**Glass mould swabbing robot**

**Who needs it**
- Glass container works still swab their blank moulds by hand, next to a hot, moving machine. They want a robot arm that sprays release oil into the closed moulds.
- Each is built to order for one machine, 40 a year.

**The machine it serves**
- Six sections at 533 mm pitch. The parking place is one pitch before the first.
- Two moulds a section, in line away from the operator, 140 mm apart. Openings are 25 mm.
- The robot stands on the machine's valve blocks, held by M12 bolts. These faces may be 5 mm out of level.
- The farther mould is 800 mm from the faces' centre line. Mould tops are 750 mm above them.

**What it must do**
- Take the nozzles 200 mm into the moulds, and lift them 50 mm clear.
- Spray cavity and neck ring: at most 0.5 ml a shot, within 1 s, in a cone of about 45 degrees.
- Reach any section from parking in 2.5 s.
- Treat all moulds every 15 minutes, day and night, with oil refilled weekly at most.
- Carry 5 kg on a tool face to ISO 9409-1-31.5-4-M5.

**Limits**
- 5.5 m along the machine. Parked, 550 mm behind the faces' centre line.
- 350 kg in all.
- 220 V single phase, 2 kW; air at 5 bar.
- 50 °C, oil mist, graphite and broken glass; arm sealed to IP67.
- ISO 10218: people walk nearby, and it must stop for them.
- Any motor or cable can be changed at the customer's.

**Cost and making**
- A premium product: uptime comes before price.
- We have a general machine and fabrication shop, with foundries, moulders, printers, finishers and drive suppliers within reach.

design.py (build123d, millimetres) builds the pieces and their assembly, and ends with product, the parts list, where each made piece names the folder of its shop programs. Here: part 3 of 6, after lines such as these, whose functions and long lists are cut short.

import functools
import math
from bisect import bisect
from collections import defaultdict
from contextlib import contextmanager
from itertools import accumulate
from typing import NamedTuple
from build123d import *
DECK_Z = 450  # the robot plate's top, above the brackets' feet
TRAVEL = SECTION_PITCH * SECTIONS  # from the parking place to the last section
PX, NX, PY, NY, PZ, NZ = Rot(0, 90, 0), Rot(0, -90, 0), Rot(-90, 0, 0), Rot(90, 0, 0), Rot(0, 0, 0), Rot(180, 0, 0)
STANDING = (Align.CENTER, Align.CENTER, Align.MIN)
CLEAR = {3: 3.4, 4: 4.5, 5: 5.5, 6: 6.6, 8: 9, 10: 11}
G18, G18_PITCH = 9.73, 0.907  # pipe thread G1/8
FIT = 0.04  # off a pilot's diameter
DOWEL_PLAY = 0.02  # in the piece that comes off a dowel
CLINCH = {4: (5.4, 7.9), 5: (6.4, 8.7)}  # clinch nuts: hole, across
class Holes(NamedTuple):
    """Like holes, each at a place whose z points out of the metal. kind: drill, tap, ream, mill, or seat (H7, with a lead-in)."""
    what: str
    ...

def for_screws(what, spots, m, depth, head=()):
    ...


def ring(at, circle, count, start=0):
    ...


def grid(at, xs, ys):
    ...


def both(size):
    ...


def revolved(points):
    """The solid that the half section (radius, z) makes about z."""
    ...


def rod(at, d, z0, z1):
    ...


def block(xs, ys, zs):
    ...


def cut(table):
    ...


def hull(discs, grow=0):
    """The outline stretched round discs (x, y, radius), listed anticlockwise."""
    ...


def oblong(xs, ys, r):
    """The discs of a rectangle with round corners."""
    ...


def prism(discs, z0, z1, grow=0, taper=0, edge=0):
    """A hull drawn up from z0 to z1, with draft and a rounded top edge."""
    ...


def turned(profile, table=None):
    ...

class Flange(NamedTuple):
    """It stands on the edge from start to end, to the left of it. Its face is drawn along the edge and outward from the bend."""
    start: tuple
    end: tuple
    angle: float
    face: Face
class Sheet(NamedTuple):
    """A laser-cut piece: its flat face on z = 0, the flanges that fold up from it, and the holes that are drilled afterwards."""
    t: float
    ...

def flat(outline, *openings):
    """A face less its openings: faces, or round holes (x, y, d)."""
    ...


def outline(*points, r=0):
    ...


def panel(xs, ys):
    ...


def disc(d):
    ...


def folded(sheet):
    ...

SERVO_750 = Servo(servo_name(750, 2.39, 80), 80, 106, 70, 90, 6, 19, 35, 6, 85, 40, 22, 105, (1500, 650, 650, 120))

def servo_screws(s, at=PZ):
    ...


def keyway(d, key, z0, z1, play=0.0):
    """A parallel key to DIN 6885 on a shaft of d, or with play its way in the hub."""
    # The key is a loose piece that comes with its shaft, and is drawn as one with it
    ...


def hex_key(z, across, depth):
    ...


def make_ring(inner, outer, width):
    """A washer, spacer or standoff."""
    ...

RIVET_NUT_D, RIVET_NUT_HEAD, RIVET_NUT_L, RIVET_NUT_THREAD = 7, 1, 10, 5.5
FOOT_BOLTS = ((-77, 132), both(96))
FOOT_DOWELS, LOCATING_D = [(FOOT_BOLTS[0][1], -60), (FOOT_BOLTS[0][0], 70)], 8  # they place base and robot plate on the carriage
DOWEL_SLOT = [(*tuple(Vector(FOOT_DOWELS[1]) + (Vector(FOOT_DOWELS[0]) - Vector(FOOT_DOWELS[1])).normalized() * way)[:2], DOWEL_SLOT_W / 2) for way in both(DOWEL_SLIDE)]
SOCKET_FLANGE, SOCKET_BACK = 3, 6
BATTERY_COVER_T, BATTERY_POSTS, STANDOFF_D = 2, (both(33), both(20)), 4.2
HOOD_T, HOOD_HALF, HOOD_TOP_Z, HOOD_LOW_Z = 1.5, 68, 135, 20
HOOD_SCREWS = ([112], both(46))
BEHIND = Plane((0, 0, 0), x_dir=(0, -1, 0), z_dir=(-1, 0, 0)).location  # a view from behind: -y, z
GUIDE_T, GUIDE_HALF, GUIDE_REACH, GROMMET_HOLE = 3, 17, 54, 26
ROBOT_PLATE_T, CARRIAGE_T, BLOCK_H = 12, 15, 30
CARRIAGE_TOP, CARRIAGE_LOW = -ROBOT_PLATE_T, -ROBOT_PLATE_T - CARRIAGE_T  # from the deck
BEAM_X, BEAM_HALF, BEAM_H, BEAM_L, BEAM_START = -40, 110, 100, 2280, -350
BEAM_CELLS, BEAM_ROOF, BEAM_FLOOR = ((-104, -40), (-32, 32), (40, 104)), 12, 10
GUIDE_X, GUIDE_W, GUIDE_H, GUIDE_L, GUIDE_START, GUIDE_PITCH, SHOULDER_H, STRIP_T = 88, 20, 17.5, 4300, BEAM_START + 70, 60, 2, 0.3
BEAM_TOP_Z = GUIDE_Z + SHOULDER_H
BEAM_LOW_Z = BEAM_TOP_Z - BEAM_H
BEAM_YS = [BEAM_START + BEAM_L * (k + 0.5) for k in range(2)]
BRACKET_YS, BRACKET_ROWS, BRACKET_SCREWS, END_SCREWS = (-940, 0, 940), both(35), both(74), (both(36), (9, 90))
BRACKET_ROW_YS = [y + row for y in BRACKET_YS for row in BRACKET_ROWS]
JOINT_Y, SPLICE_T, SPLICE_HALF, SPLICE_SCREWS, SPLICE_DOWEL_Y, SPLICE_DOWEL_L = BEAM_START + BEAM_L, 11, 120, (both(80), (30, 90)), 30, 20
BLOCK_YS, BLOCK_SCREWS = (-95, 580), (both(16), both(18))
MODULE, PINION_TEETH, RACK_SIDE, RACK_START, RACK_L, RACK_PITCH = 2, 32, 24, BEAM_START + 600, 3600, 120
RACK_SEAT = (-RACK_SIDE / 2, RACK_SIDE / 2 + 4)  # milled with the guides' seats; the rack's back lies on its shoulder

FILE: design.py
PINION_R = MODULE * PINION_TEETH / 2
PINION_X, PINION_Y, PINION_W, PINION_L, PINION_RECESS = BEAM_X + RACK_SIDE / 2 - MODULE + PINION_R, 430, 20, 32, 8
# Beyond the parking place and the last section a cam reaches the edge of the limit switch's face after 20 mm, and the carriage meets a shock absorber after 85.
# That takes 230 J (115 kg at 2 m/s) and the drive's 85 J with about 8 kN, and the blocks are still on their guides when it is home.
# The home switch, which is no part of the stop circuit, meets the first cam's edge 40 mm short of the parking place, and never reaches the second.
TRIP, OVERRUN, HOME = 20, 85, 40
BUFFER_D, BUFFER_BODY, BUFFER_STROKE, BUFFER_BUTTON, BUFFER_L, BUFFER_NUT, STOP_T = 42, 110, 50, 14, 80, (50, 8), 12
SWITCH_Y, SWITCH_SIDE, SWITCH_GAP, CAM_L, CAM_H, CAM_T, CAM_Z, CAM_SCREWS = 100, 40, 5, 160, 25, 5, 70, both(60)
CAM_REACH = SWITCH_SIDE / 2 + TRIP + CAM_L / 2
CAM_YS, HOME_Y = (SWITCH_Y - CAM_REACH, SWITCH_Y + TRAVEL + CAM_REACH), SWITCH_Y - CAM_REACH + CAM_L / 2 - HOME
BUFFER_Z = DECK_Z + CARRIAGE_LOW + CARRIAGE_T / 2 - BEAM_LOW_Z
CHAIN_X, CHAIN_D, CHAIN_R, CHAIN_HOLE, CHAIN_SCREWS = 150, 50, 150, 56, (both(31), both(24))
TRAY_T, TRAY_HALF, TRAY_H, TRAY_Y, TRAY_SCREWS, BRACKET_T = 2, 35, 50, (2150, 4110), both(18), 6
TRAY_SCREW_YS = [BEAM_YS[1] + y for y in BRACKET_ROW_YS[1:]]


def spaced(length, pitch, end):
    return [end + k * pitch for k in range(int((length - 2 * end) // pitch) + 1)]


BEAM_HOLES = {  # about the middle of a length's underside
    "guides": Holes("guides' screws", "tap", grid(Pos(0, -BEAM_L / 2, BEAM_H - SHOULDER_H), both(GUIDE_X), spaced(BEAM_L, GUIDE_PITCH, GUIDE_PITCH / 2)), 5, BEAM_ROOF - SHOULDER_H, True),
    "rack": Holes("rack's screws", "tap", grid(Pos(0, -BEAM_L / 2, BEAM_H - SHOULDER_H), [0], spaced(BEAM_L, RACK_PITCH, RACK_PITCH / 2)), 6, BEAM_ROOF - SHOULDER_H, True),
    "brackets": Holes("brackets' screws", "tap", grid(NZ, BRACKET_SCREWS, BRACKET_ROW_YS), 6, BEAM_FLOOR, True),
    "splice": Holes("splice plate's screws", "tap", grid(NZ, SPLICE_SCREWS[0], [end for y in SPLICE_SCREWS[1] for end in both(BEAM_L / 2 - y)]), 6, BEAM_FLOOR, True),
    "dowels": Holes("splice plate's dowels", "ream", grid(NZ, [0], both(BEAM_L / 2 - SPLICE_DOWEL_Y)), LOCATING_D + DOWEL_PLAY, BEAM_FLOOR, True),
    "cams": Holes("switch cams' screws", "tap", [Pos(BEAM_HALF, cam - beam + y, CAM_Z) * PX for cam, beam in zip(CAM_YS, BEAM_YS) for y in CAM_SCREWS], 5, BEAM_HALF - BEAM_CELLS[-1][1], True),
    "earth": Holes("earth screw", "tap", [Pos(BRACKET_SCREWS[-1], BRACKET_YS[0] + 100) * NZ], 5, BEAM_FLOOR, True),
    "ends": Holes("end stop's screws", "tap", [Pos(x, s * BEAM_L / 2, z) * way for s, way in ((1, PY), (-1, NY)) for x in END_SCREWS[0] for z in END_SCREWS[1]], 8, 20)}


def beam_section():
    return flat(hull(oblong(both(BEAM_HALF), (0, BEAM_H), 2)), *[hull(oblong(xs, (BEAM_FLOOR, BEAM_H - BEAM_ROOF), 10)) for xs in BEAM_CELLS])


def make_beam():
    with BuildPart() as beam:
        extrude(Plane.XZ * beam_section(), BEAM_L / 2, both=True)
        seats = [RACK_SEAT, *[(s * (GUIDE_X - GUIDE_W / 2), s * 2 * BEAM_HALF) for s in both(1)]]
        add([block(xs, both(BEAM_L), (BEAM_H - SHOULDER_H, BEAM_H)) for xs in seats], mode=Mode.SUBTRACT)
        cut(BEAM_HOLES)
    return beam.part


def splice_plate():
    """It is dowelled under the beams' joint, and holds their seats in line."""
    top = Pos(0, 0, SPLICE_T)
    return Sheet(SPLICE_T, hull(oblong(both(BEAM_HALF), both(SPLICE_HALF), 6)),
                 holes={"screws": for_screws("screws to the beams", grid(top, SPLICE_SCREWS[0], [end for y in SPLICE_SCREWS[1] for end in both(y)]), 6, SPLICE_T),
                        "dowels": Holes("dowels", "ream", grid(top, [0], both(SPLICE_DOWEL_Y)), LOCATING_D, SPLICE_T, True)})


def make_splice_plate():
    return folded(splice_plate())


def switch_cam():
    return Sheet(CAM_T, flat(hull(oblong(both(CAM_H / 2), both(CAM_L / 2), 2)), *[(0, y, CLEAR[5]) for y in CAM_SCREWS]))


def make_switch_cam():
    return folded(switch_cam())


BRACKET_R, BRACKET_HALF, BRACKET_LEG, BRACKET_MID_V = 8, 100, 106, 55
BRACKET_REACH = BRACKET_T + BRACKET_R + BRACKET_MID_V  # from the web to the middle between the flanges' two rows of holes
GUSSET_T, GUSSET_X, JACK_X, JACK_L = 3, 90, 48, 12


def rail_bracket():
    """A channel that stands on the machine's valve blocks; its foot runs out under the chain tray. Four set screws level it, and then it is shimmed and bolted down."""
    low, top, half = BRACKET_T + BRACKET_R, BEAM_LOW_Z - BRACKET_T - BRACKET_R, BRACKET_HALF
    web = flat(panel(both(half), (low, top)), hull(oblong(both(55), (low + 50, top - 50), 25)))
    head = flat(panel((0, 2 * half), (0, BRACKET_LEG)), *[(half + x, BRACKET_MID_V + row, CLEAR[6]) for x in BRACKET_SCREWS for row in BRACKET_ROWS])
    foot = flat(panel((half - CHAIN_X + BEAM_X - TRAY_HALF, 2 * half), (0, BRACKET_LEG)), *[(half + x, BRACKET_MID_V + row, 13.5) for x in both(70) for row in BRACKET_ROWS])
    on_foot = Pos(0, BRACKET_T, BRACKET_REACH) * PY
    holes = {"tray": Holes("tray's screws", "tap", grid(on_foot * Pos(CHAIN_X - BEAM_X, 0), TRAY_SCREWS, BRACKET_ROWS), 6, BRACKET_T, True),
             "jacks": Holes("levelling screws", "tap", grid(on_foot, both(JACK_X), BRACKET_ROWS), 8, BRACKET_T, True)}
    return Sheet(BRACKET_T, web, (Flange((-half, top), (half, top), 90, head), Flange((half, low), (-half, low), 90, foot)), BRACKET_R, holes)


def make_rail_bracket():
    return folded(rail_bracket())


def bracket_gusset():
    """Two close a bracket's sides, so that the drive's 1700 N shift the rail by under 0.1 mm. Its corners clear the bends."""
    back, front, low, top, snipe = BRACKET_T, BRACKET_T + BRACKET_R + BRACKET_LEG - 4, BRACKET_T, BEAM_LOW_Z - BRACKET_T, BRACKET_R + 2
    return Sheet(GUSSET_T, outline((back + snipe, low), (front, low), (front, top), (back + snipe, top), (back, top - snipe), (back, low + snipe)))


def make_bracket_gusset():
    return folded(bracket_gusset())


def chain_tray():
    half, (near, far) = TRAY_HALF - 2 * TRAY_T, TRAY_Y
    floor, wall = flat(panel(both(half), TRAY_Y), *[(x, y, CLEAR[6]) for x in TRAY_SCREWS for y in TRAY_SCREW_YS]), panel((0, far - near), (0, TRAY_H - 2 * TRAY_T))
    return Sheet(TRAY_T, floor, (Flange((half, far), (half, near), 90, wall), Flange((-half, near), (-half, far), 90, wall)), TRAY_T)


def make_chain_tray():
    return folded(chain_tray())


def end_stop():
    shape = hull([(BEAM_HALF - 6, 2, 6), (BEAM_HALF - 6, BEAM_H - 6, 6), (0, BUFFER_Z, BUFFER_D / 2 + 14), (6 - BEAM_HALF, BEAM_H - 6, 6), (6 - BEAM_HALF, 2, 6)])
    return Sheet(STOP_T, flat(shape, (0, BUFFER_Z, BUFFER_D + 0.5)), holes={"screws": for_screws("screws to the beam", grid(Pos(0, 0, STOP_T), *END_SCREWS), 8, STOP_T)})


def make_end_stop():
    return folded(end_stop())


BUFFER_NOSE = BUFFER_L - BUFFER_STROKE - BUFFER_BUTTON  # of its body, ahead of the end stop


def make_buffer():  # drawn in one piece with its rod out
    body, button = BUFFER_D / 2, BUFFER_L - BUFFER_BUTTON
    return turned([(0, BUFFER_NOSE - BUFFER_BODY), (body, BUFFER_NOSE - BUFFER_BODY), (body, BUFFER_NOSE), (6, BUFFER_NOSE), (6, button), (17.5, button), (17.5, BUFFER_L - 2), (15.5, BUFFER_L), (0, BUFFER_L)])


GUIDE_SCREW_HOLES = Holes("rail's screws", "drill", grid(Pos(0, 0, GUIDE_H), [0], spaced(GUIDE_L, GUIDE_PITCH, 20)), 6, GUIDE_H, True, (9.5, 8.5))
RACK_HOLES = Holes("rack's screws", "drill", grid(Pos(0, 0, RACK_SIDE), [0], spaced(RACK_L, RACK_PITCH, RACK_PITCH / 2)), 7, RACK_SIDE, True, (11, 7))  # ISO 273 coarse for M6
BLOCK_HOLES = Holes("carriage's screws", "tap", grid(Pos(0, 0, BLOCK_H), *BLOCK_SCREWS), 5, 6)


def guide_bar(y0, y1, play=0.0):
    w, waist, h = GUIDE_W / 2 + play, 7.3 + play, GUIDE_H
    side = [(w, -play), (w, 0.45 * h), (waist, 0.58 * h), (waist, 0.68 * h), (w, 0.8 * h), (w, h + play)]
    return Solid.extrude(Face(Wire.make_polygon([(x, y0, z) for x, z in side + [(-x, z) for x, z in side[::-1]]])), (0, y1 - y0, 0))


def make_guide():
    with BuildPart() as guide:
        add(guide_bar(0, GUIDE_L))
        add(block(both(GUIDE_W), (0, GUIDE_L), (GUIDE_H - STRIP_T, GUIDE_H)), mode=Mode.SUBTRACT)
        cut({"screws": GUIDE_SCREW_HOLES})
    return guide.part


def make_guide_strip():  # it clips onto the rail and keeps cullet out of the screws' counterbores; its sprung edges aren't drawn
    """Its ends are turned down over the rail's."""
    with BuildPart() as strip:
        add(block(both(GUIDE_W / 2), (-STRIP_T, GUIDE_L + STRIP_T), (GUIDE_H - 3, GUIDE_H)))
        add(block(both(GUIDE_W), (0, GUIDE_L), (0, GUIDE_H - STRIP_T)), mode=Mode.SUBTRACT)
    return strip.part


def make_guide_block():
    """With an oil reservoir and a steel scraper on each end."""
    with BuildPart() as carriage:
        add([block(both(22), both(25), (4.6, BLOCK_H)), block(both(21), both(38.5), (4.6, BLOCK_H - 1.5)), block(both(20), both(45), (4.6, BLOCK_H - 2.5))])
        add(guide_bar(-50, 50, 0.1), mode=Mode.SUBTRACT)
        cut({"screws": BLOCK_HOLES})
    return carriage.part


def make_rack():
    pitch, line, flank = math.pi * MODULE, RACK_SIDE / 2 - MODULE, math.tan(math.radians(20))
    first = (PINION_Y - RACK_START) % pitch + pitch  # a gap faces the pinion
    gap = [(MODULE, -pitch / 4 - MODULE * flank), (-1.25 * MODULE, 1.25 * MODULE * flank - pitch / 4), (-1.25 * MODULE, pitch / 4 - 1.25 * MODULE * flank), (MODULE, pitch / 4 + MODULE * flank)]
    teeth = [(line + x, first + k * pitch + y) for k in range(int((RACK_L - first) / pitch)) for x, y in gap]
    with BuildPart() as rack:
        extrude(Face(Wire.make_polygon([(RACK_SIDE / 2, 0), *teeth, (RACK_SIDE / 2, RACK_L), (-RACK_SIDE / 2, RACK_L), (-RACK_SIDE / 2, 0)])), RACK_SIDE, dir=(0, 0, 1))
        cut({"screws": RACK_HOLES})
    return rack.part


# Planetary gearbox; its flange seats on z = 0 and the shaft hangs below
GEARBOX_RATIO, GEARBOX_D, GEARBOX_L, GEARBOX_FLANGE, GEARBOX_PILOT, GEARBOX_CIRCLE, GEARBOX_SHAFT, GEARBOX_KEY = 10, 80, 110, 10, 70, 104, 20, 6
PINION_Z = BEAM_TOP_Z + 2 - DECK_Z - CARRIAGE_TOP
GEARBOX_HOLES = {"flange": for_screws("flange screws", ring(Pos(0, 0, GEARBOX_FLANGE), GEARBOX_CIRCLE, 4), 6, GEARBOX_FLANGE),
                 "motor": Holes("motor's screws", "tap", servo_screws(SERVO_750, Pos(0, 0, GEARBOX_L)), SERVO_750.m, 12)}
PINION_SCREW = Holes("pinion's screw", "tap", [Pos(0, 0, PINION_Z + PINION_RECESS + 0.5) * NZ], 6, 16)

def make_gearbox():
    with BuildPart() as housing:
        add([prism([(*tuple(at.position)[:2], 8) for at in ring(PZ, GEARBOX_CIRCLE, 4)], 0, GEARBOX_FLANGE), rod(PZ, GEARBOX_D, 0, GEARBOX_L), rod(PZ, GEARBOX_PILOT - FIT, -5, 0)])
        add(prism(oblong(both(40), both(40), 5), GEARBOX_L - 22, GEARBOX_L))
        add([rod(PZ, 28.1, -5, GEARBOX_L), rod(PZ, 60.1, 10, 70), rod(PZ, SERVO_750.pilot, GEARBOX_L - 3, GEARBOX_L)], mode=Mode.SUBTRACT)
        cut(GEARBOX_HOLES)
    return housing.part


def make_gearbox_output():
    with BuildPart() as shaft:
        add([rod(PZ, GEARBOX_SHAFT - FIT, PINION_Z + PINION_RECESS + 0.5, 0), rod(PZ, 28, PINION_Z + PINION_L, 20), rod(PZ, 60, 10.1, 59.9)])
        add(keyway(GEARBOX_SHAFT, GEARBOX_KEY, PINION_Z + PINION_RECESS + 2, PINION_Z + PINION_L - 2) - rod(PZ, 12, PINION_Z, 0))
        cut({"screw": PINION_SCREW})
    return shaft.part


def make_gearbox_input():
    with BuildPart() as sun:
        add([rod(PZ, 28, 60.1, GEARBOX_L - 4), rod(PZ, 40, 60.1, 69.9)])
        add([rod(PZ, SERVO_750.shaft, GEARBOX_L - 37, GEARBOX_L), keyway(SERVO_750.shaft, SERVO_750.key, GEARBOX_L - 37, GEARBOX_L, FIT / 2)], mode=Mode.SUBTRACT)
    return sun.part


def make_pinion():
    base, backlash = PINION_R * math.cos(math.radians(20)), 0.1

    def half_angle(r):
        pressure = math.acos(min(base / r, 1))
        return (math.pi * MODULE / 2 - backlash) / (2 * PINION_R) + math.tan(math.radians(20)) - math.radians(20) - math.tan(pressure) + pressure

    radii = [PINION_R + MODULE * f for f in (-1.25, -0.9, -0.45, 0, 0.5, 1)]
    tooth = [(r, -half_angle(r)) for r in radii] + [(r, half_angle(r)) for r in radii[::-1]]
    with BuildPart() as pinion:
        with BuildSketch():
            Polygon(*[(r * math.cos(a + k * math.tau / PINION_TEETH), r * math.sin(a + k * math.tau / PINION_TEETH)) for k in range(PINION_TEETH) for r, a in tooth], align=None)
        extrude(amount=PINION_W)
        Cylinder(20, PINION_L, align=STANDING)
        add([rod(PZ, GEARBOX_SHAFT, 0, PINION_L), rod(PZ, 30, 0, PINION_RECESS), keyway(GEARBOX_SHAFT, GEARBOX_KEY, 0, PINION_L, FIT / 2)], mode=Mode.SUBTRACT)
    return pinion.part


# A cartridge on the carriage greases the rack through a brush under it; z = 0 is the face that each is screwed into
BRUSH_D, BRUSH_L = 16, 25
LUBRICATOR_XY = BEAM_X + (RACK_SIDE + BRUSH_D) / 2, PINION_Y + 95


def make_lubricator():
    return turned([(2, -6), (G18 / 2, -6), (G18 / 2, 0), (9, 0), (9, 8), (25, 24), (25, 96), (21, 100), (0, 100), (0, 8), (2, 8)])


def make_rack_brush():  # its bristles reach into the teeth, and are drawn pressed back
    r = (BRUSH_D - 0.1) / 2
    return turned([(2, -6), (G18 / 2, -6), (G18 / 2, 0), (r, 0), (r, BRUSH_L), (0, BRUSH_L), (0, 6), (2, 6)])


# It keeps fingers from the pinion, and reaches over the near guide; z = 0 is the carriage plate's underside
PINION_ROOM, PINION_GUARD_H, PINION_GUARD_HALF = PINION_R + MODULE + 3, 25, 52
SPACER = 5.3, 8, 15  # bore, across, long: a steel sleeve round each screw takes its preload, so that the nylon needn't
PINION_GUARD_HOLES = Holes("sleeves and screws to the carriage", "drill", grid(Pos(0, 0, -PINION_GUARD_H) * NZ, [14], both((PINION_ROOM + PINION_GUARD_HALF) / 2)), SPACER[1] + 0.3, PINION_GUARD_H, True,
                           (11, PINION_GUARD_H - SPACER[2]))


def make_pinion_guard():
    rack, guide = MODULE + 3 - PINION_R, BEAM_X + GUIDE_X - GUIDE_W / 2 - PINION_X
    with BuildPart() as shroud:
        add(prism(oblong((rack, guide + GUIDE_W + 6), both(PINION_GUARD_HALF), 5), -PINION_GUARD_H, 0))
        add([prism(oblong((-2 * PINION_ROOM, PINION_ROOM), both(PINION_ROOM), 3), -PINION_GUARD_H, 0), block((guide - 2, 100), both(100), (-PINION_GUARD_H, GUIDE_H + 2 - BLOCK_H))], mode=Mode.SUBTRACT)
        cut({"screws": PINION_GUARD_HOLES})
    return shroud.part


# ---------------------------------------------------------------- carriage, about the J1 axis on the deck
CARRIAGE_FRONT = BEAM_START + BUFFER_L + OVERRUN
CARRIAGE_BACK = BEAM_START + 2 * BEAM_L - BUFFER_L - OVERRUN - TRAVEL
ROBOT_PLATE, PLATE_BOLTS = oblong((-278, 165), (CARRIAGE_FRONT, 138), 4), [(-262, -146), (-46, -146), (135, -146), (-262, 120), (-140, 120), (135, 125)]
APRON_X, APRON_Y, APRON_LOW, APRON_T = 310, (-100, 560), -320, 2
APRON_INLET = (218, -80)  # y, z
APRON_SCREWS = ([APRON_X - 22], (-70, 50, 170, 262, 400, 545))
GUARD_X, GUARD_Y, GUARD_Z, GUARD_T, GUARD_EDGE, GUARD_CELLS, GUARD_OPENING = 385, (500, 1060), (-122, 205), 4, 22, (5, 9), (72, 21)
POST_X, POST_Y, POST_TOP, POST_WALL, POST_FOOT_T = (189, 289), (310, 510), 1000, 3, 10
POST_FOOT, POST_BOLTS = oblong((179, 299), (281, 539), 6), ((205, 270), (294, 526))
TANK_AT, TANK_D, TANK_H, TANK_CIRCLE = Pos(-60, 735, CARRIAGE_TOP), 170, 470, 192
VALVES_AT, VALVE_SCREWS, AIR_STUD_AT, AIR_STUD_HOLE = Pos(95, 172, CARRIAGE_TOP), (both(34), [0]), Pos(14, 0), 20
SWITCH_LUG, SWITCH_SCREWS, MESH_PLAY = 6, ([0], both(28)), 0.3  # the gearbox shifts so far each way to set the pinion's backlash
SWITCH_X = BEAM_X + BEAM_HALF + CAM_T + SWITCH_GAP + SWITCH_SIDE / 2
SWITCHES = {"Limit switch": Pos(SWITCH_X, SWITCH_Y) * NZ, "Home switch": Pos(SWITCH_X, HOME_Y) * Rot(0, 0, -90) * NZ}  # on the plate's underside; their heads turn to face the cams
ANCHOR_T, ANCHOR_Y, ANCHOR_HALF = 5, APRON_Y[1] + 1, 42
ANCHOR_SCREWS, HOOD_WALL_SCREWS = ([CHAIN_X + x for x in both(28)], [ANCHOR_Y + 30]), ((188, 262), [46])
SLEEVE_XY, HOSE_XY, CABLE_XY, POST_CABLE_XY = (222, 243), (112, 272), (105, 370), (240, 420)
CABLE_XS, CONDUIT_THREAD, SMALL_THREAD = [CABLE_XY[0] + x for x in both(14)], 40, 32
CARRIAGE_OUTLINE = [(-275, CARRIAGE_FRONT), (165, CARRIAGE_FRONT), (APRON_X, APRON_Y[0] - 10), (APRON_X, APRON_Y[1] + 5), (GUARD_X, APRON_Y[1] + 25), (GUARD_X, CARRIAGE_BACK), (-175, CARRIAGE_BACK), (-175, 150), (-275, 135)]
CARRIAGE_FACE, CARRIAGE_MID = Pos(0, 0, CARRIAGE_T), CARRIAGE_T / 2
GUARD_PITCH = (GUARD_Y[1] - GUARD_Y[0] - 40) / GUARD_CELLS[0], (GUARD_Z[1] - GUARD_Z[0] - 30) / GUARD_CELLS[1]
GUARD_SCREW_YS = [GUARD_Y[0] + 20 + k * GUARD_PITCH[0] for k in (1, 2, 3)]
CARRIAGE_HOLES = {
    "gearbox": Holes("gearbox's pilot", "mill", grid(CARRIAGE_FACE * Pos(PINION_X, PINION_Y), both(MESH_PLAY), [0]), GEARBOX_PILOT, CARRIAGE_T, True, cored=GEARBOX_PILOT - 4),
    "gearbox screws": Holes("gearbox's screws", "tap", ring(CARRIAGE_FACE * Pos(PINION_X, PINION_Y), GEARBOX_CIRCLE, 4), 6, CARRIAGE_T, True),
    "blocks": for_screws("guide blocks' screws", [at for x in both(GUIDE_X) for y in BLOCK_YS for at in grid(CARRIAGE_FACE * Pos(BEAM_X + x, y), *BLOCK_SCREWS)], 5, CARRIAGE_T, (10, 6)),
    "robot plate": Holes("robot plate's bolts", "tap", [CARRIAGE_FACE * Pos(x, y) for x, y in PLATE_BOLTS], 10, CARRIAGE_T, True),
    "dowel": Holes("robot plate's first dowel", "ream", [CARRIAGE_FACE * Pos(*FOOT_DOWELS[0])], LOCATING_D + DOWEL_PLAY, CARRIAGE_T, True),
    "switch": Holes("switches' screws", "tap", [spot for at in SWITCHES.values() for spot in grid(at, *SWITCH_SCREWS)], 5, CARRIAGE_T, True),
    "anchor": Holes("chain anchor's screws", "tap", [at * NZ for at in grid(PZ, *ANCHOR_SCREWS)], 6, CARRIAGE_T, True),
    "hood wall": Holes("hood wall's screws", "tap", grid(CARRIAGE_FACE, *HOOD_WALL_SCREWS), 6, CARRIAGE_T, True),
    "lubricator": Holes("lubricator and brush, G1/8", "tap", [CARRIAGE_FACE * Pos(*LUBRICATOR_XY)], G18, CARRIAGE_T, True, pitch=G18_PITCH),
    "post": Holes("post's bolts", "tap", grid(CARRIAGE_FACE, *POST_BOLTS), 8, CARRIAGE_T, True),
    "tank": Holes("tank's screws", "tap", ring(CARRIAGE_FACE * Pos(TANK_AT.position.X, TANK_AT.position.Y), TANK_CIRCLE, 4, 45), 8, CARRIAGE_T, True),
    "valves": Holes("valves' screws", "tap", grid(CARRIAGE_FACE * Pos(VALVES_AT.position.X, VALVES_AT.position.Y), *VALVE_SCREWS), 5, CARRIAGE_T, True),
    "apron": for_screws("apron's screws", grid(CARRIAGE_FACE, *APRON_SCREWS), 4, CARRIAGE_T, (8, 6)),
    "pinion guard": Holes("pinion guard's screws", "tap", [Pos(PINION_X, PINION_Y, PINION_GUARD_H) * at for at in PINION_GUARD_HOLES.spots], 5, CARRIAGE_T, True),
    "glands": Holes("cable glands", "tap", [*grid(CARRIAGE_FACE, CABLE_XS, CABLE_XY[1:]), Pos(*POST_CABLE_XY) * NZ], 16, CARRIAGE_T, True, pitch=1.5),
    "earth": Holes("earth screw", "tap", [Pos(180, 330) * NZ * Rot(0, 0, -90)], 5, 8),
    "guard": Holes("guard's screws", "tap", [Pos(GUARD_X, y, CARRIAGE_MID) * PX for y in GUARD_SCREW_YS], 6, 15)}


def carriage_plate():
    ways = [(*xy, CONDUIT_THREAD + 0.5) for xy in (SLEEVE_XY, HOSE_XY)] + [(*tuple((VALVES_AT * AIR_STUD_AT).position)[:2], AIR_STUD_HOLE)]
    return Sheet(CARRIAGE_T, flat(outline(*CARRIAGE_OUTLINE, r=8), *ways, (PINION_X, PINION_Y, CARRIAGE_HOLES["gearbox"].cored)), holes=CARRIAGE_HOLES)


def make_carriage_plate():
    with BuildPart() as plate:
        add(folded(carriage_plate()))
        add(prism(DOWEL_SLOT, 0, CARRIAGE_T), mode=Mode.SUBTRACT)
    return plate.part


def robot_plate():
    top = Pos(0, 0, ROBOT_PLATE_T)
    return Sheet(ROBOT_PLATE_T, hull(ROBOT_PLATE), holes={"bolts": for_screws("bolts to the carriage", [top * Pos(x, y) for x, y in PLATE_BOLTS], 10, ROBOT_PLATE_T),
                                                          "dowels": Holes("dowels", "ream", [top * Pos(x, y) for x, y in FOOT_DOWELS], LOCATING_D, ROBOT_PLATE_T, True),
                                                          "foot": Holes("robot's bolts", "tap", grid(top, *FOOT_BOLTS), 10, ROBOT_PLATE_T, True)})


def make_robot_plate():
    return folded(robot_plate())


SCANNER_AT, SCANNER_SCREWS = Pos(APRON_X - 58, 230, APRON_LOW), (both(30), both(35))
CHAIN_TOP_Z = BRACKET_T + TRAY_T + CHAIN_D / 2 + 6 + 2 * CHAIN_R


def apron():
    """The box under the carriage that the chain ends in. Its x is height and its y runs along the rail."""
    bend = 2 * APRON_T
    low, top, near, far = APRON_LOW + bend, CARRIAGE_LOW - bend, APRON_Y[0] + bend, APRON_Y[1] - bend
    length, high, deep = far - near, top - low, APRON_X - CHAIN_X + 34
    scanner = [(SCANNER_AT.position.Y + y - near, APRON_X - bend - SCANNER_AT.position.X - x, CLEAR[5]) for x in SCANNER_SCREWS[0] for y in SCANNER_SCREWS[1]]
    chain = (CHAIN_TOP_Z - DECK_Z - low, APRON_X - bend - CHAIN_X, CHAIN_HOLE)
    flanges = (Flange((top, far), (top, near), 90, panel((0, length), (0, 32))),
               Flange((low, near), (low, far), 90, flat(panel((0, length), (0, 105)), *scanner, (SCANNER_AT.position.Y - near, APRON_X - bend - SCANNER_AT.position.X, 16))),
               Flange((low, far), (top, far), 90, flat(panel((0, high), (0, deep)), chain)), Flange((top, near), (low, near), 90, panel((0, high), (0, deep))))
    screws = Holes("clinch nuts for the carriage's screws", "drill", [Pos(CARRIAGE_LOW, y, APRON_X - APRON_SCREWS[0][0]) * PX for y in APRON_SCREWS[1]], CLINCH[4][0], APRON_T, True)
    return Sheet(APRON_T, flat(panel((low, top), (near, far)), (APRON_INLET[1], APRON_INLET[0], GROMMET_HOLE)), flanges, APRON_T, {"screws": screws})


def make_apron():
    return folded(apron())


def chain_anchor():
    """An angle under the carriage, outside the apron, that the chain pulls on. It is drawn about the chain's axis."""
    bend, reach = 2 * ANCHOR_T, ANCHOR_SCREWS[1][0] - ANCHOR_Y
    top = DECK_Z + CARRIAGE_LOW - CHAIN_TOP_Z - bend
    foot = flat(panel((0, 2 * ANCHOR_HALF), (0, reach + 2)), *[(ANCHOR_HALF + x - CHAIN_X, reach - bend, CLEAR[6]) for x in ANCHOR_SCREWS[0]])
    return Sheet(ANCHOR_T, flat(panel(both(ANCHOR_HALF), (-38, top)), (0, 0, CHAIN_HOLE)), (Flange((-ANCHOR_HALF, top), (ANCHOR_HALF, top), 90, foot),), ANCHOR_T,
                 {"end": Holes("chain end's screws", "tap", grid(Pos(0, 0, ANCHOR_T), *CHAIN_SCREWS), 5, ANCHOR_T, True)})


def make_chain_anchor():
    return folded(chain_anchor())


def guard():
    """A grid with a folded frame. Its x is height and its y runs along the rail."""
    bend = 2 * GUARD_T
    low, top, near, far = GUARD_Z[0] + bend, GUARD_Z[1] - bend, GUARD_Y[0] + bend, GUARD_Y[1] - bend
    cell = hull(oblong(both(GUARD_OPENING[1] / 2), both(GUARD_OPENING[0] / 2), 2))
    cells = [Pos(GUARD_Z[0] + 15 + (row + 0.5) * GUARD_PITCH[1], GUARD_Y[0] + 20 + (k + 0.5) * GUARD_PITCH[0]) * cell for k in range(GUARD_CELLS[0]) for row in range(GUARD_CELLS[1])]
    corners = [(top, far), (top, near), (low, near), (low, far)]
    frame = tuple(Flange(a, b, 90, panel((0, math.dist(a, b)), (0, GUARD_EDGE - bend))) for a, b in zip(corners, corners[1:] + corners[:1]))
    return Sheet(GUARD_T, flat(panel((low, top), (near, far)), *cells, *[(CARRIAGE_LOW + CARRIAGE_MID, y, CLEAR[6]) for y in GUARD_SCREW_YS]), frame, GUARD_T)


def make_guard():
    return folded(guard())


HOOD_FRONT_X, HOOD_RIDGE_X, HOOD_SLOPE, HOOD_SLOPE_L = 92, 155, 24, 136
HOOD_AT = Plane((HOOD_RIDGE_X, 0, HOOD_TOP_Z), x_dir=(Rot(0, HOOD_SLOPE, 0) * Pos(1, 0, 0)).position, z_dir=(Rot(0, HOOD_SLOPE, 0) * Pos(0, 0, -1)).position).location
HOOD_END_X, _, HOOD_END_Z = (HOOD_AT * Pos(HOOD_SLOPE_L, 0, 0)).position
HOOD_WALL_T, SLEEVE_INLET = 2.5, (246, 54)  # x, z in the hood's far wall


def hood():
    """The sloped cover over the base's plugs, folded from its sloping face. It comes off its far wall, which holds the cables."""
    bend = 2 * HOOD_T
    ridge, eave = (bend * math.tan(math.radians(a / 2)) for a in (HOOD_SLOPE, 90 - HOOD_SLOPE))
    x0, x1, half, across, wide = ridge, HOOD_SLOPE_L - eave, HOOD_HALF - bend, 2 * HOOD_HALF - bend, HOOD_T - 0.3

    def on_wall(x, z):  # along the slope, and out from the side's bend
        spot = (HOOD_AT.inverse() * Pos(x, 0, z)).position
        return spot.X, spot.Z - bend

    wall = [(-bend / math.tan(math.radians(HOOD_SLOPE)), 0), (HOOD_SLOPE_L + bend * math.tan(math.radians(HOOD_SLOPE)), 0), on_wall(HOOD_END_X, HOOD_LOW_Z), on_wall(HOOD_FRONT_X, HOOD_LOW_Z), on_wall(HOOD_FRONT_X, HOOD_TOP_Z)]
    top = flat(panel((0, across + wide), (0, HOOD_RIDGE_X - HOOD_FRONT_X - ridge)), *[(HOOD_HALF + y, HOOD_RIDGE_X - HOOD_SCREWS[0][0] - ridge, CLEAR[5]) for y in HOOD_SCREWS[1]])
    flanges = (Flange((x0, -HOOD_HALF), (x0, half), HOOD_SLOPE, top),
               Flange((x1, half), (x1, -HOOD_HALF), 90 - HOOD_SLOPE, panel((-wide, across), (0, HOOD_END_Z - HOOD_LOW_Z - eave))),
               Flange((x0, half), (x1, half), 90, outline(*[(u - x0, v) for u, v in wall])))
    return Sheet(HOOD_T, panel((x0, x1), (-HOOD_HALF, half)), flanges, HOOD_T)


def make_hood():
    return folded(hood())


def hood_wall():
    """It stands on the carriage and carries the silver sleeve. Its x is outward and its y is height."""
    gap, bend = HOOD_T + 0.5, 2 * HOOD_WALL_T
    near, far, low, reach = HOOD_WALL_SCREWS[0][0] - 16, HOOD_END_X - gap, CARRIAGE_TOP + bend, HOOD_HALF - bend - HOOD_WALL_SCREWS[1][0]
    ridge = HOOD_RIDGE_X - gap * math.tan(math.radians(HOOD_SLOPE / 2))
    shape = outline((near, low), (far, low), (far, HOOD_TOP_Z - gap - (far - ridge) * math.tan(math.radians(HOOD_SLOPE))), (ridge, HOOD_TOP_Z - gap),
                    (HOOD_FRONT_X, HOOD_TOP_Z - gap), (HOOD_FRONT_X, HOOD_LOW_Z), (near, HOOD_LOW_Z))
    foot = flat(panel((0, far - near), (0, reach + 10)), *[(far - x, reach, CLEAR[6]) for x in HOOD_WALL_SCREWS[0]])
    return Sheet(HOOD_WALL_T, flat(shape, (*SLEEVE_INLET, CONDUIT_THREAD + 0.5)), (Flange((far, low), (near, low), 90, foot),), HOOD_WALL_T)


def make_hood_wall():
    return folded(hood_wall())


BOX_X, BOX_Y, BOX_Z, BOX_WALL, BOX_LID = (POST_X[1] + RIVET_NUT_HEAD, 416), (270, 550), (385, 585), 1.5, 18
BOX_SCREWS = [(y, z) for y in (335, 485) for z in (410, 560)]
FILTER_AT, FILTER_SCREWS = Pos(BOX_X[0], 362, 235) * PX, ([0], both(42))
POST_INLET = (430, 95)  # y, z
POST_LOW = CARRIAGE_TOP + POST_FOOT_T
POST_NUTS = [Pos(POST_X[1], y, z) * PX for y, z in BOX_SCREWS] + grid(FILTER_AT * Pos(0, 0, -RIVET_NUT_HEAD), *FILTER_SCREWS)
POST_HOLES = {"nuts": Holes("rivet nuts for box and filter", "drill", POST_NUTS, RIVET_NUT_D, POST_WALL, True),
              "conduit": Holes("conduit's hole", "mill", [Pos(POST_X[1], *POST_INLET) * PX], SMALL_THREAD + 0.5, POST_WALL, True)}
POST_CORNER = 6


def make_post():
    with BuildPart() as post:
        add(prism(oblong(POST_X, POST_Y, POST_CORNER), POST_LOW, POST_TOP))
        add(prism(oblong(POST_X, POST_Y, POST_CORNER), POST_LOW, POST_TOP, grow=-POST_WALL), mode=Mode.SUBTRACT)
        cut(POST_HOLES)
    return post.part


def post_foot():
    return Sheet(POST_FOOT_T, flat(hull(POST_FOOT), (*POST_CABLE_XY, 34)), holes={"bolts": for_screws("bolts to the carriage", grid(Pos(0, 0, POST_FOOT_T), *POST_BOLTS), 8, POST_FOOT_T)})


def make_post_foot():
    return folded(post_foot())


def make_post_cap():  # its ribs stand 1 mm over and bite in the tube; they are drawn pressed flat
    shape = oblong(POST_X, POST_Y, POST_CORNER)
    with BuildPart() as cap:
        add([prism(shape, POST_TOP, POST_TOP + 4, edge=2), prism(shape, POST_TOP - 18, POST_TOP, grow=-POST_WALL)])
        add(prism(shape, POST_TOP - 18, POST_TOP, grow=-POST_WALL - 2), mode=Mode.SUBTRACT)
    return cap.part


# ---------------------------------------------------------------- bought equipment on the carriage
TOWER_AT, TOWER_D, TOWER_FOOT, LAMP_H = Pos(378, 352, BOX_Z[1]), 72, 26, 58
GLAND_SPOTS = [Pos(x, BOX_Y[0], 536) * NY for x in (314, 340, 367, 394)]
ROUND_PLUG_AT, HEAVY_PLUG_AT, HEAVY_SCREWS = Pos(390, BOX_Y[0], 487) * NY, Pos(381, BOX_Y[0], 428) * NY, (both(14), both(34))
BOX_OUTLET = (390, 505)
LID_SPOTS = [Pos(BOX_X[1], y, z) * PX for y in (BOX_Y[0] + 9, BOX_Y[1] - 9) for z in (BOX_Z[0] + 9, BOX_Z[1] - 9)]
BOARD_T, BOARD_POST_H = 1.6, 10  # the boards in box and base
IO_BOARD_AT, IO_BOARD, IO_POSTS = Pos(BOX_X[0] + BOX_WALL + BOARD_POST_H, 410, 485) * PX * Rot(0, 0, 90), (110, 72), (both(50), both(31))
DRIVER_PLUGS = {"feed": (0, -27), "tower": (0, 27), "rear valve": (-47, 16), "front valve": (-47, 4), "scanner": (-47, -12), "zones": (47, 12), "stop": (47, -12)}
BATTERY_PLUGS = {"encoders": (21, 19), "pack": (-21, 19)}
BATTERY_BOARD, BATTERY_POST_L, PACK_SCREWS = (74, 48), 22, (both(15), [0])
BOX_HOLES = {"post": for_screws("screws to the post", [Pos(BOX_X[0] + BOX_WALL, y, z) * PX for y, z in BOX_SCREWS], 5, BOX_WALL),
             "glands": Holes("glands", "drill", GLAND_SPOTS, 16.3, BOX_WALL, True),
             "round": Holes("round plug and tower", "drill", [ROUND_PLUG_AT, TOWER_AT], 20.3, BOX_WALL, True),
             "heavy": Holes("heavy plug's leads", "drill", [HEAVY_PLUG_AT], 28, BOX_WALL, True),
             "heavy screws": for_screws("heavy plug's screws", grid(HEAVY_PLUG_AT, *HEAVY_SCREWS), 4, BOX_WALL),
             "conduit": Holes("conduit", "drill", [Pos(*BOX_OUTLET, BOX_Z[0]) * NZ], SMALL_THREAD + 0.5, BOX_WALL, True),
             "lid": Holes("lid's screws", "tap", LID_SPOTS, 5, 12),
             "board": Holes("board's screws", "tap", grid(IO_BOARD_AT, *IO_POSTS), 3, 7)}
BOX_SHAPE = oblong((-BOX_Y[1], -BOX_Y[0]), BOX_Z, 4)


def make_box():
    with BuildPart() as box:
        add(BEHIND * prism(BOX_SHAPE, -BOX_X[1], -BOX_X[0]))
        add(BEHIND * prism(BOX_SHAPE, -BOX_X[1], -BOX_X[0] - BOX_WALL, grow=-BOX_WALL), mode=Mode.SUBTRACT)
        add([at * block(both(7.6), both(7.6), (-16, 0)) for at in LID_SPOTS] + [rod(at, 7, -BOARD_POST_H, 0) for at in grid(IO_BOARD_AT, *IO_POSTS)])
        cut(BOX_HOLES)
    return box.part


LID_SCREW_HOLES = for_screws("lid's screws", [at * Pos(0, 0, BOX_LID) for at in LID_SPOTS], 5, BOX_LID, (10, 4))


def make_box_lid():
    with BuildPart() as lid:
        add(BEHIND * prism(BOX_SHAPE, -BOX_X[1] - BOX_LID, -BOX_X[1], grow=1))
        add(BEHIND * prism(BOX_SHAPE, BOX_WALL - BOX_X[1] - BOX_LID, -BOX_X[1], grow=-BOX_WALL), mode=Mode.SUBTRACT)
        add([at * block(both(7.6), both(7.6), (0, BOX_LID)) for at in LID_SPOTS])
        cut({"screws": LID_SCREW_HOLES})
    return lid.part


def make_board(size, posts, more=()):
    return folded(Sheet(BOARD_T, flat(hull(oblong(both(size[0] / 2), both(size[1] / 2), 2)), *[(x, y, 3.2) for xs, ys in (posts, *more) for x in xs for y in ys])))


def make_driver_board():
    return make_board(IO_BOARD, IO_POSTS)


def make_battery_board():
    return make_board(BATTERY_BOARD, BATTERY_POSTS, [PACK_SCREWS])


PACK_HOLES = Holes("board's screws", "tap", grid(PZ, *PACK_SCREWS), 3, 5)


def make_battery_pack():
    with BuildPart() as pack:
        add(block(both(29), both(16), (-10, 0)))
        add([rod(Pos(0, y, -9.5) * PX, 14.3, *both(25)) for y in both(7.7)] + [block((s * 25, s * 29), both(16), (-17, 0)) for s in both(1)])
        cut({"screws": PACK_HOLES})
    return pack.part


def make_tower_foot():
    return turned([(6, -12), (10, -12), (10, 0), (29, 0), (29, TOWER_FOOT - 8), (TOWER_D / 2 - 1, TOWER_FOOT - 4), (TOWER_D / 2 - 1, TOWER_FOOT), (6, TOWER_FOOT)])


def make_lamp():
    r = TOWER_D / 2
    return turned([(6, 0), (r - 1.5, 0), (r, 2), (r, 9), (r - 1, 10), (r - 1, LAMP_H - 6), (r, LAMP_H - 5), (r, LAMP_H - 1), (r - 1.5, LAMP_H), (6, LAMP_H)])


def make_tower_cap():
    return turned([(0, 0), (TOWER_D / 2, 0), (TOWER_D / 2, 10), (TOWER_D / 2 - 4, 14), (0, 15)])


GLAND_H = 25


def make_gland():
    with BuildPart() as gland:
        add([revolved([(0, -8), (8, -8), (8, 0), (7.6, 0), (7.6, 5.5), (10.6, 5.5), (10.6, 19), (7.6, GLAND_H), (0, GLAND_H)]), hex_key(3.5, 19, 3.5)])
        Hole(3.6)
    return gland.part


def make_blanking_pin():  # in the spare gland
    return turned([(0, -20), (3.6, -20), (3.6, 0), (5.5, 0), (5.5, 2), (0, 2)])


def make_round_plug():
    return turned([(4, -9), (10, -9), (10, 0), (15, 0), (15, 5), (12, 5), (12, 10), (14.5, 10), (14.5, 28), (12, 30), (12, 52), (8, 62), (4, 62)])


HEAVY_HOLES = Holes("box's screws", "tap", grid(NZ, *HEAVY_SCREWS), 4, 8)


def make_heavy_plug():
    with BuildPart() as plug:
        add([prism(oblong(both(22), both(40), 4), 0, 22), prism(oblong(both(21), both(32), 5), 22, 72, edge=4), rod(Pos(0, 0, 52) * NY, 24, 0, 50)])
        add([block((s * 21, s * 25), both(26), (14, 30)) for s in both(1)])
        add([rod(PZ, 26, 20, 58), rod(Pos(0, 0, 52) * NY, 10.5, 0, 50)], mode=Mode.SUBTRACT)
        cut({"screws": HEAVY_HOLES})
    return plug.part


SOCKET_NOSE = 22


def make_base_socket(c):
    with BuildPart() as socket:
        add([prism(oblong(both(c.screws + 4), both(c.screws + 4), 3), 0, SOCKET_FLANGE), rod(PZ, c.shell, -SOCKET_BACK, SOCKET_NOSE), block((0, c.shell / 2 + 1), both(1.5), (SOCKET_FLANGE, SOCKET_NOSE))])
        cut({"screws": c.holes})
    return socket.part


def make_base_plug(c):
    r, grip = c.shell / 2, c.cable / 2 + 5
    with BuildPart() as plug:
        add(revolved([(r + 0.05, 9), (r + 3.5, 9), (r + 3.5, 28), (r + 1, 30), (r + 1, c.length - 12), (grip, c.length - 8), (grip, c.length), (0, c.length), (0, SOCKET_NOSE), (r + 0.05, SOCKET_NOSE)]))
        add(block((0, r + 1.1), both(1.6), (9, SOCKET_NOSE)), mode=Mode.SUBTRACT)
    return plug.part


SWITCH_L = DECK_Z + CARRIAGE_LOW - BEAM_LOW_Z - CAM_Z + SWITCH_SIDE / 2  # it hangs under the carriage and looks at the beam's side
SWITCH_HOLES = for_screws("lugs", grid(Pos(0, 0, SWITCH_LUG), *SWITCH_SCREWS), 5, SWITCH_LUG)


SWITCH_GLAND, SWITCH_GRIP = Pos(0, -SWITCH_SIDE / 2 - 14, SWITCH_L / 2) * NY, 10


def make_switch():
    with BuildPart() as switch:
        add([prism(oblong(both(10), both(SWITCH_SCREWS[1][1] + 7), 5), 0, SWITCH_LUG), prism(oblong(both(SWITCH_SIDE / 2), both(SWITCH_SIDE / 2), 3), 0, SWITCH_L, edge=2)])
        add(rod(SWITCH_GLAND, 12, -SWITCH_SIDE / 2, 0))
        add(rod(SWITCH_GLAND, 5, -SWITCH_GRIP, 0), mode=Mode.SUBTRACT)
        cut({"lugs": SWITCH_HOLES})
    return switch.part


TANK_HOLES = for_screws("foot screws", ring(Pos(0, 0, 5), TANK_CIRCLE, 4, 45), 8, 5)
TANK_OUTLET = Pos(34, 0, TANK_H + 16)


def make_tank():
    r, neck, wall = TANK_D / 2, 50, 2
    with BuildPart() as tank:
        with BuildSketch(Plane.XZ):
            Polygon((0, 0), (r + 21, 0), (r + 21, 5), (r, 5), (r, TANK_H - 50), (neck, TANK_H - 22), (neck, TANK_H - 12), (neck + 8, TANK_H - 12), (neck + 8, TANK_H), (CONDUIT_THREAD / 2, TANK_H),
                    (CONDUIT_THREAD / 2, TANK_H - 16), (neck - wall, TANK_H - 16), (neck - wall, TANK_H - 23), (r - wall, TANK_H - 51), (r - wall, 5), (0, 5), align=None)
        revolve(axis=Axis.Z)
        add([rod(PZ, CONDUIT_THREAD + 4, TANK_H - 18, TANK_H - 15), rod(TANK_OUTLET, 14, -16, 0), rod(Pos(-42, 0, TANK_H), 10, 0, 14), rod(Pos(-42, 0, TANK_H + 32) * PX, 40, -10, 10)])
        add(rod(TANK_OUTLET, 6, -34, 0), mode=Mode.SUBTRACT)
        cut({"screws": TANK_HOLES})
    return tank.part


FILTER_HEAD, FILTER_LUG, BOWL_THREAD = 52, 5, 60
FILTER_HOLES = for_screws("lugs", grid(Pos(0, 0, FILTER_LUG), *FILTER_SCREWS), 5, FILTER_LUG)


def make_filter_head():
    with BuildPart() as head:
        add([prism(oblong(both(12), both(50), 6), 0, FILTER_LUG), prism(oblong(both(36), both(35), 8), 0, FILTER_HEAD)])
        add(rod(PZ, BOWL_THREAD, FILTER_HEAD - 12, FILTER_HEAD), mode=Mode.SUBTRACT)
        cut({"lugs": FILTER_HOLES})
    return head.part


def make_filter_bowl():
    with BuildPart() as bowl:
        with Locations((0, 0, FILTER_HEAD)):
            Cylinder(36, 74, align=STANDING)
        fillet(bowl.edges().sort_by(Axis.Z)[-1], 20)
        add(rod(PZ, BOWL_THREAD, FILTER_HEAD - 10, FILTER_HEAD))
        add(rod(PZ, BOWL_THREAD - 6, FILTER_HEAD - 10, FILTER_HEAD + 62), mode=Mode.SUBTRACT)
    return bowl.part


VALVE_HOLES = for_screws("lugs", grid(Pos(0, 0, 6), *VALVE_SCREWS), 5, 6)
VALVE_XS, VALVE_H = both(14), 30  # behind the hood
# For each lance a valve opens the spray air, and lets it drive a piston pump through one stroke of 0.45 ml; 8 to 1, so up to 30 bar. The tank only fills the pump,
# and can't open its outlet valve of 8 bar. The oil tube takes 6 bar to pass the dose, and swells by 0.02 ml; the air runs on for 0.2 s and blows that off
PUMP_D, PUMP_L, AIR_STUD_L = 26, 20, 20


def make_valve_block():  # drawn without its passages and pistons
    with BuildPart() as valves:
        add([prism(oblong(both(40), both(8), 4), 0, 6), block(both(28), both(22), (0, VALVE_H)), rod(Pos(0, 12, 18) * PX, 14, 0, 42), rod(AIR_STUD_AT, 14, -AIR_STUD_L, 0)])
        add([part for x in VALVE_XS for part in (rod(Pos(x, -12, VALVE_H), 14, 0, 16), rod(Pos(x, 22, VALVE_H / 2) * PY, PUMP_D, 0, PUMP_L))])
        cut({"lugs": VALVE_HOLES})
    return valves.part


def make_valve_coil():
    with BuildPart() as coil:
        add([prism(oblong(both(11), both(11), 3), 0, 32), rod(PZ, 10, 32, 38), block(both(8), (0, 22), (8, 26))])
    return coil.part


SCANNER_HOLES = Holes("apron's screws", "tap", grid(PZ, *SCANNER_SCREWS), 5, 9)


def make_scanner():
    with BuildPart() as scanner:
        add(prism(oblong(both(48), both(48), 10), -48, 0))
        cut({"screws": SCANNER_HOLES})
    return scanner.part


def make_scanner_window():
    return turned([(0, -96), (42, -96), (42, -88), (32, -48), (0, -48)])


# The chain's fixed end. Its leads pass a rubber seal and rise to terminals in this box, and the cabinet's cables and air hoses plug into its side, under the beam
FEED_X, FEED_Y, FEED_Z, FEED_WALL, FEED_LID = (75, 195), (1675, 2115), (BRACKET_T, 116), 3, 4
FEED_SHAPE = oblong(FEED_X, FEED_Y, 6)
CHAIN_FLANGE, CHAIN_BUSH, CHAIN_CUFF, CHAIN_BORE, CHAIN_END = 7, 10, 30, CHAIN_D + 0.2, oblong(both(38), both(31), 6)
LEAD_SEAL_L, LEAD_SEAL_ROOM, LEAD_SEAL_LIP = 16, 14, 2  # free and squeezed
FEED_NECK = CHAIN_BUSH + LEAD_SEAL_ROOM + LEAD_SEAL_LIP
FIXED_END_AT = Pos(CHAIN_X, FEED_Y[1] - 2 * FEED_WALL + FEED_NECK, CHAIN_TOP_Z - 2 * CHAIN_R) * PY
CHAIN_LEADS = {"arm power": (15, -3, -15), "arm encoders": (10, 12, -12), "travel power": (7, -14, 13), "travel encoder": (5, -6, 19), "Limit switch": (5, -8, 4), "Home switch": (5, 1, 1),
               "24 V": (10, 4, 12), "stop": (6, 19, 6), "carriage earth": (3, 12, 19), "base earth": (3, 12, 0), "tank air": (8, -17, -8), "spray air": (8, -19, 3)}  # across; x, and outward from the chain's bend
AIR_COUPLINGS = {name: Pos(FEED_X[0], y, FIXED_END_AT.position.Z - CHAIN_LEADS[name][2]) * NX for name, y in (("tank air", 2030), ("spray air", 2055))}
FEED_SOCKETS = [(Pos(FEED_X[0], y, 60) * NX, d) for y, d in ((1835, 38), (1895, 26), (1945, 26), (1990, 20))]  # motors, encoders, travel, 24 V and stop
FEED_EARTH, DRAIN_THREAD = Pos(FEED_X[0] + 22, FEED_Y[1], 90) * PY, 12
DRAIN_AT = FEED_EARTH * Pos(0, FEED_EARTH.position.Z - FEED_Z[0] - FEED_WALL - DRAIN_THREAD / 2 - 1)
TERMINALS_Y, TERMINALS_RISE = (1712, 1962), 35  # above the chain's axis
FEED_HOLES = {"feet": for_screws("screws to the brackets", grid(Pos(CHAIN_X, JOINT_Y, FEED_Z[0] + FEED_WALL), TRAY_SCREWS, [end - BRACKET_ROWS[1] for end in both(BEAM_L / 2 - BRACKET_YS[-1])]), 6, FEED_WALL),
              "chain": Holes("leads' way, and the seal's seat", "drill", [FIXED_END_AT], CHAIN_BORE, FEED_NECK, True, (CHAIN_HOLE, CHAIN_BUSH + LEAD_SEAL_ROOM)),
              "end": Holes("chain end's screws", "tap", grid(FIXED_END_AT, *CHAIN_SCREWS), 5, 10),
              "drain": Holes("drain", "tap", [DRAIN_AT], DRAIN_THREAD, 2 * FEED_WALL, True, pitch=1.5),
              "lid": Holes("lid's screws", "tap", grid(Pos(0, 0, FEED_Z[1]), (FEED_X[0] + 8, FEED_X[1] - 8), (FEED_Y[0] + 8, FEED_Y[1] - 8)), 5, 12)}
FEED_LID_HOLES = for_screws("lid's screws", [at * Pos(0, 0, FEED_LID) for at in FEED_HOLES["lid"].spots], 5, FEED_LID)


def make_feed_box():
    floor, row, half = FEED_Z[0] + FEED_WALL, FIXED_END_AT.position.Z + TERMINALS_RISE, CHAIN_D / 2
    with BuildPart() as box:
        add([prism(FEED_SHAPE, *FEED_Z), FIXED_END_AT * prism(CHAIN_END, -FEED_NECK, 0)])
        add(prism(oblong((FEED_X[0] + FEED_WALL, FEED_X[1] - FEED_WALL), (FEED_Y[0] + FEED_WALL, FEED_Y[1] - 2 * FEED_WALL), 3), floor, FEED_Z[1]), mode=Mode.SUBTRACT)
        add([at * block(both(6), both(6), (-18, 0)) for at in FEED_HOLES["lid"].spots])
        add([rod(at, d, 0, 22) for at, d in [*FEED_SOCKETS, *[(at, 14) for at in (*AIR_COUPLINGS.values(), FEED_EARTH)]]])
        add([rod(Pos(CHAIN_X, y + inward), 12, floor, row) for y, inward in zip(TERMINALS_Y, (20, -20))])
        add(block((CHAIN_X - half, CHAIN_X + half), TERMINALS_Y, (row - half, row + half)))  # the terminals, on posts above the drain; drawn as one block
        cut(FEED_HOLES)
    return box.part


def make_lead_seal():
    """It is pressed into its seat, and the chain end's bush squeezes it against the lip there, so that it swells onto the bore and onto each lead."""
    with BuildPart() as seal:
        with BuildSketch():
            add(flat(disc(CHAIN_HOLE), *[(x, y, d) for d, x, y in CHAIN_LEADS.values()]))
        extrude(amount=LEAD_SEAL_L)
    return seal.part


def make_drain():  # drawn without its filter
    with BuildPart() as drain:
        add([rod(PZ, DRAIN_THREAD, -2 * FEED_WALL, 0), hex_key(9, 15, 9)])
        Hole(2)
    return drain.part


def make_feed_lid():
    with BuildPart() as lid:
        add(prism(FEED_SHAPE, FEED_Z[1], FEED_Z[1] + FEED_LID, edge=2))
        cut({"screws": FEED_LID_HOLES})
    return lid.part


CHAIN_END_HOLES = for_screws("flange screws", grid(Pos(0, 0, CHAIN_FLANGE), *CHAIN_SCREWS), 5, CHAIN_FLANGE)

def make_chain_end():  # its bush lines the hole; the comb in it that grips each lead isn't drawn
    with BuildPart() as end:
        add([prism(CHAIN_END, 0, CHAIN_FLANGE), rod(PZ, CHAIN_D + 8, 0, CHAIN_CUFF), rod(PZ, CHAIN_HOLE - 0.6, -CHAIN_BUSH, 0)])
        Hole(CHAIN_BORE / 2)
        add(rod(Pos(0, 0, CHAIN_CUFF / 2) * PY, 8, 0, CHAIN_D), mode=Mode.SUBTRACT)  # what runs along the chain drains here
        cut({"screws": CHAIN_END_HOLES})
    return end.part


GROMMET_BORE, GROMMET_D, GROMMET_LIP, TIE_BORE, SMALL_TIE_BORE, TIE_W = 19, 31, 2, 17.4, 10, 4.8


def make_grommet(t):
    """For a panel that lies from z = 0 to -t."""
    with BuildPart() as grommet:
        bore, groove, rim = GROMMET_BORE / 2, GROMMET_HOLE / 2, GROMMET_D / 2
        add(revolved([(bore, -t - GROMMET_LIP), (rim, -t - GROMMET_LIP), (rim, -t), (groove, -t), (groove, 0), (rim, 0), (rim, GROMMET_LIP), (bore, GROMMET_LIP)]))
        for end, radius in ((0, 0.2), (-1, 0.4)):
            fillet(grommet.edges().filter_by(GeomType.CIRCLE).group_by(SortBy.RADIUS)[end], radius * GROMMET_LIP)
    return grommet.part


def make_cable_tie(bore):
    with BuildPart() as tie:
        add([make_ring(bore, bore + 2.6, TIE_W), block((bore / 2 + 0.5, bore / 2 + 6), both(3.5), (0, TIE_W))])
    return tie.part


HOSE_D, HOSE_BORE, ELBOW_FITTING_Z, ELBOW_FITTING_L, STRAIGHT_FITTING_L, KNEE_R = 8, 6, 15, 72, 21, 10


def swept_knee(at, d, down, along):
    """A fitting's way from below into the x of at, bent wide enough for the oil tube to be pushed through."""
    bend = Solid.revolve(Face(Wire.make_circle(d / 2, Plane((0, 0, -KNEE_R)))), 90, Axis((KNEE_R, 0, -KNEE_R), (0, 1, 0)))
    return [rod(at, d, -down, -KNEE_R), at * bend, rod(at * PX, d, KNEE_R, along)]


ELBOW_KNEE = Pos(0, 0, ELBOW_FITTING_Z) * Rot(0, 0, 180)


def make_elbow_fitting():
    """An elbow with a swivel union; its hose end looks along -x."""
    arm = ELBOW_KNEE * PX
    with BuildPart() as fitting:
        add([rod(PZ, G18, -6, ELBOW_FITTING_Z + 6), hex_key(7, 14, 7), rod(arm, 11, -6, ELBOW_FITTING_L), arm * hex_key(24, 14, 10), arm * hex_key(58, 16, 16)])
        add(swept_knee(ELBOW_KNEE, HOSE_BORE + 3, ELBOW_FITTING_Z, ELBOW_FITTING_L))
        add(swept_knee(ELBOW_KNEE, HOSE_BORE, ELBOW_FITTING_Z + 6, ELBOW_FITTING_L), mode=Mode.SUBTRACT)
    return fitting.part


def make_straight_fitting():
    with BuildPart() as fitting:
        add([rod(PZ, G18, -6, 0), hex_key(5, 14, 5), rod(PZ, 13.8, 0, STRAIGHT_FITTING_L)])
        Hole(HOSE_BORE / 2)
    return fitting.part


def make_screw_plug():
    with BuildPart() as plug:
        add([rod(PZ, G18, -8, 0), rod(PZ, 14, 0, 3)])
        add(hex_key(3, 5, 5), mode=Mode.SUBTRACT)
    return plug.part


def make_bleeder():
    with BuildPart() as plug:
        add([rod(PZ, G18, -6, 0), hex_key(8, 14, 8), rod(PZ, 12, 0, 14), hex_key(27, 14, 14)])
    return plug.part


RISER_L, RISER_ARM, PUSH_IN, RISER_BOSS = 50, 34, 22, 10
RISER_KNEE = Rot(0, 0, -22)
RISER_SWIVEL = RISER_KNEE * PX
RISER_HOLES = Holes("stay's screws", "tap", [Pos(0, -RISER_BOSS, z) * NY for z in (-24, -40)], 3, 3.5)
STAY_T, STAY_R, STAY_HALF, STAY_Y = 5, 8, 18, 31
RISER_ON_ROOF = Pos(84, STAY_Y + STAY_R + STAY_T + RISER_BOSS, 125) * Rot(0, 44, 0)


def make_swivel_fitting():
    """An elbow in the front lance's hose, which comes from below."""
    with BuildPart() as fitting:
        add([rod(PZ, 11, -RISER_L, 7), hex_key(-8, 14, 10), rod(PZ, 13, -RISER_L, PUSH_IN - RISER_L), block(both(5), (-RISER_BOSS, 0), (-46, -18))])
        add([rod(RISER_SWIVEL, 12, -6, RISER_ARM), RISER_SWIVEL * hex_key(18, 16, 11), *swept_knee(RISER_KNEE, HOSE_BORE + 3, RISER_L, RISER_ARM)])
        add(swept_knee(RISER_KNEE, HOSE_BORE, RISER_L, RISER_ARM), mode=Mode.SUBTRACT)
        add([rod(PZ, HOSE_D + 0.1, -RISER_L, PUSH_IN - RISER_L), rod(RISER_SWIVEL, HOSE_D + 0.1, RISER_ARM - PUSH_IN, RISER_ARM)], mode=Mode.SUBTRACT)
        cut({"screws": RISER_HOLES})
    return fitting.part
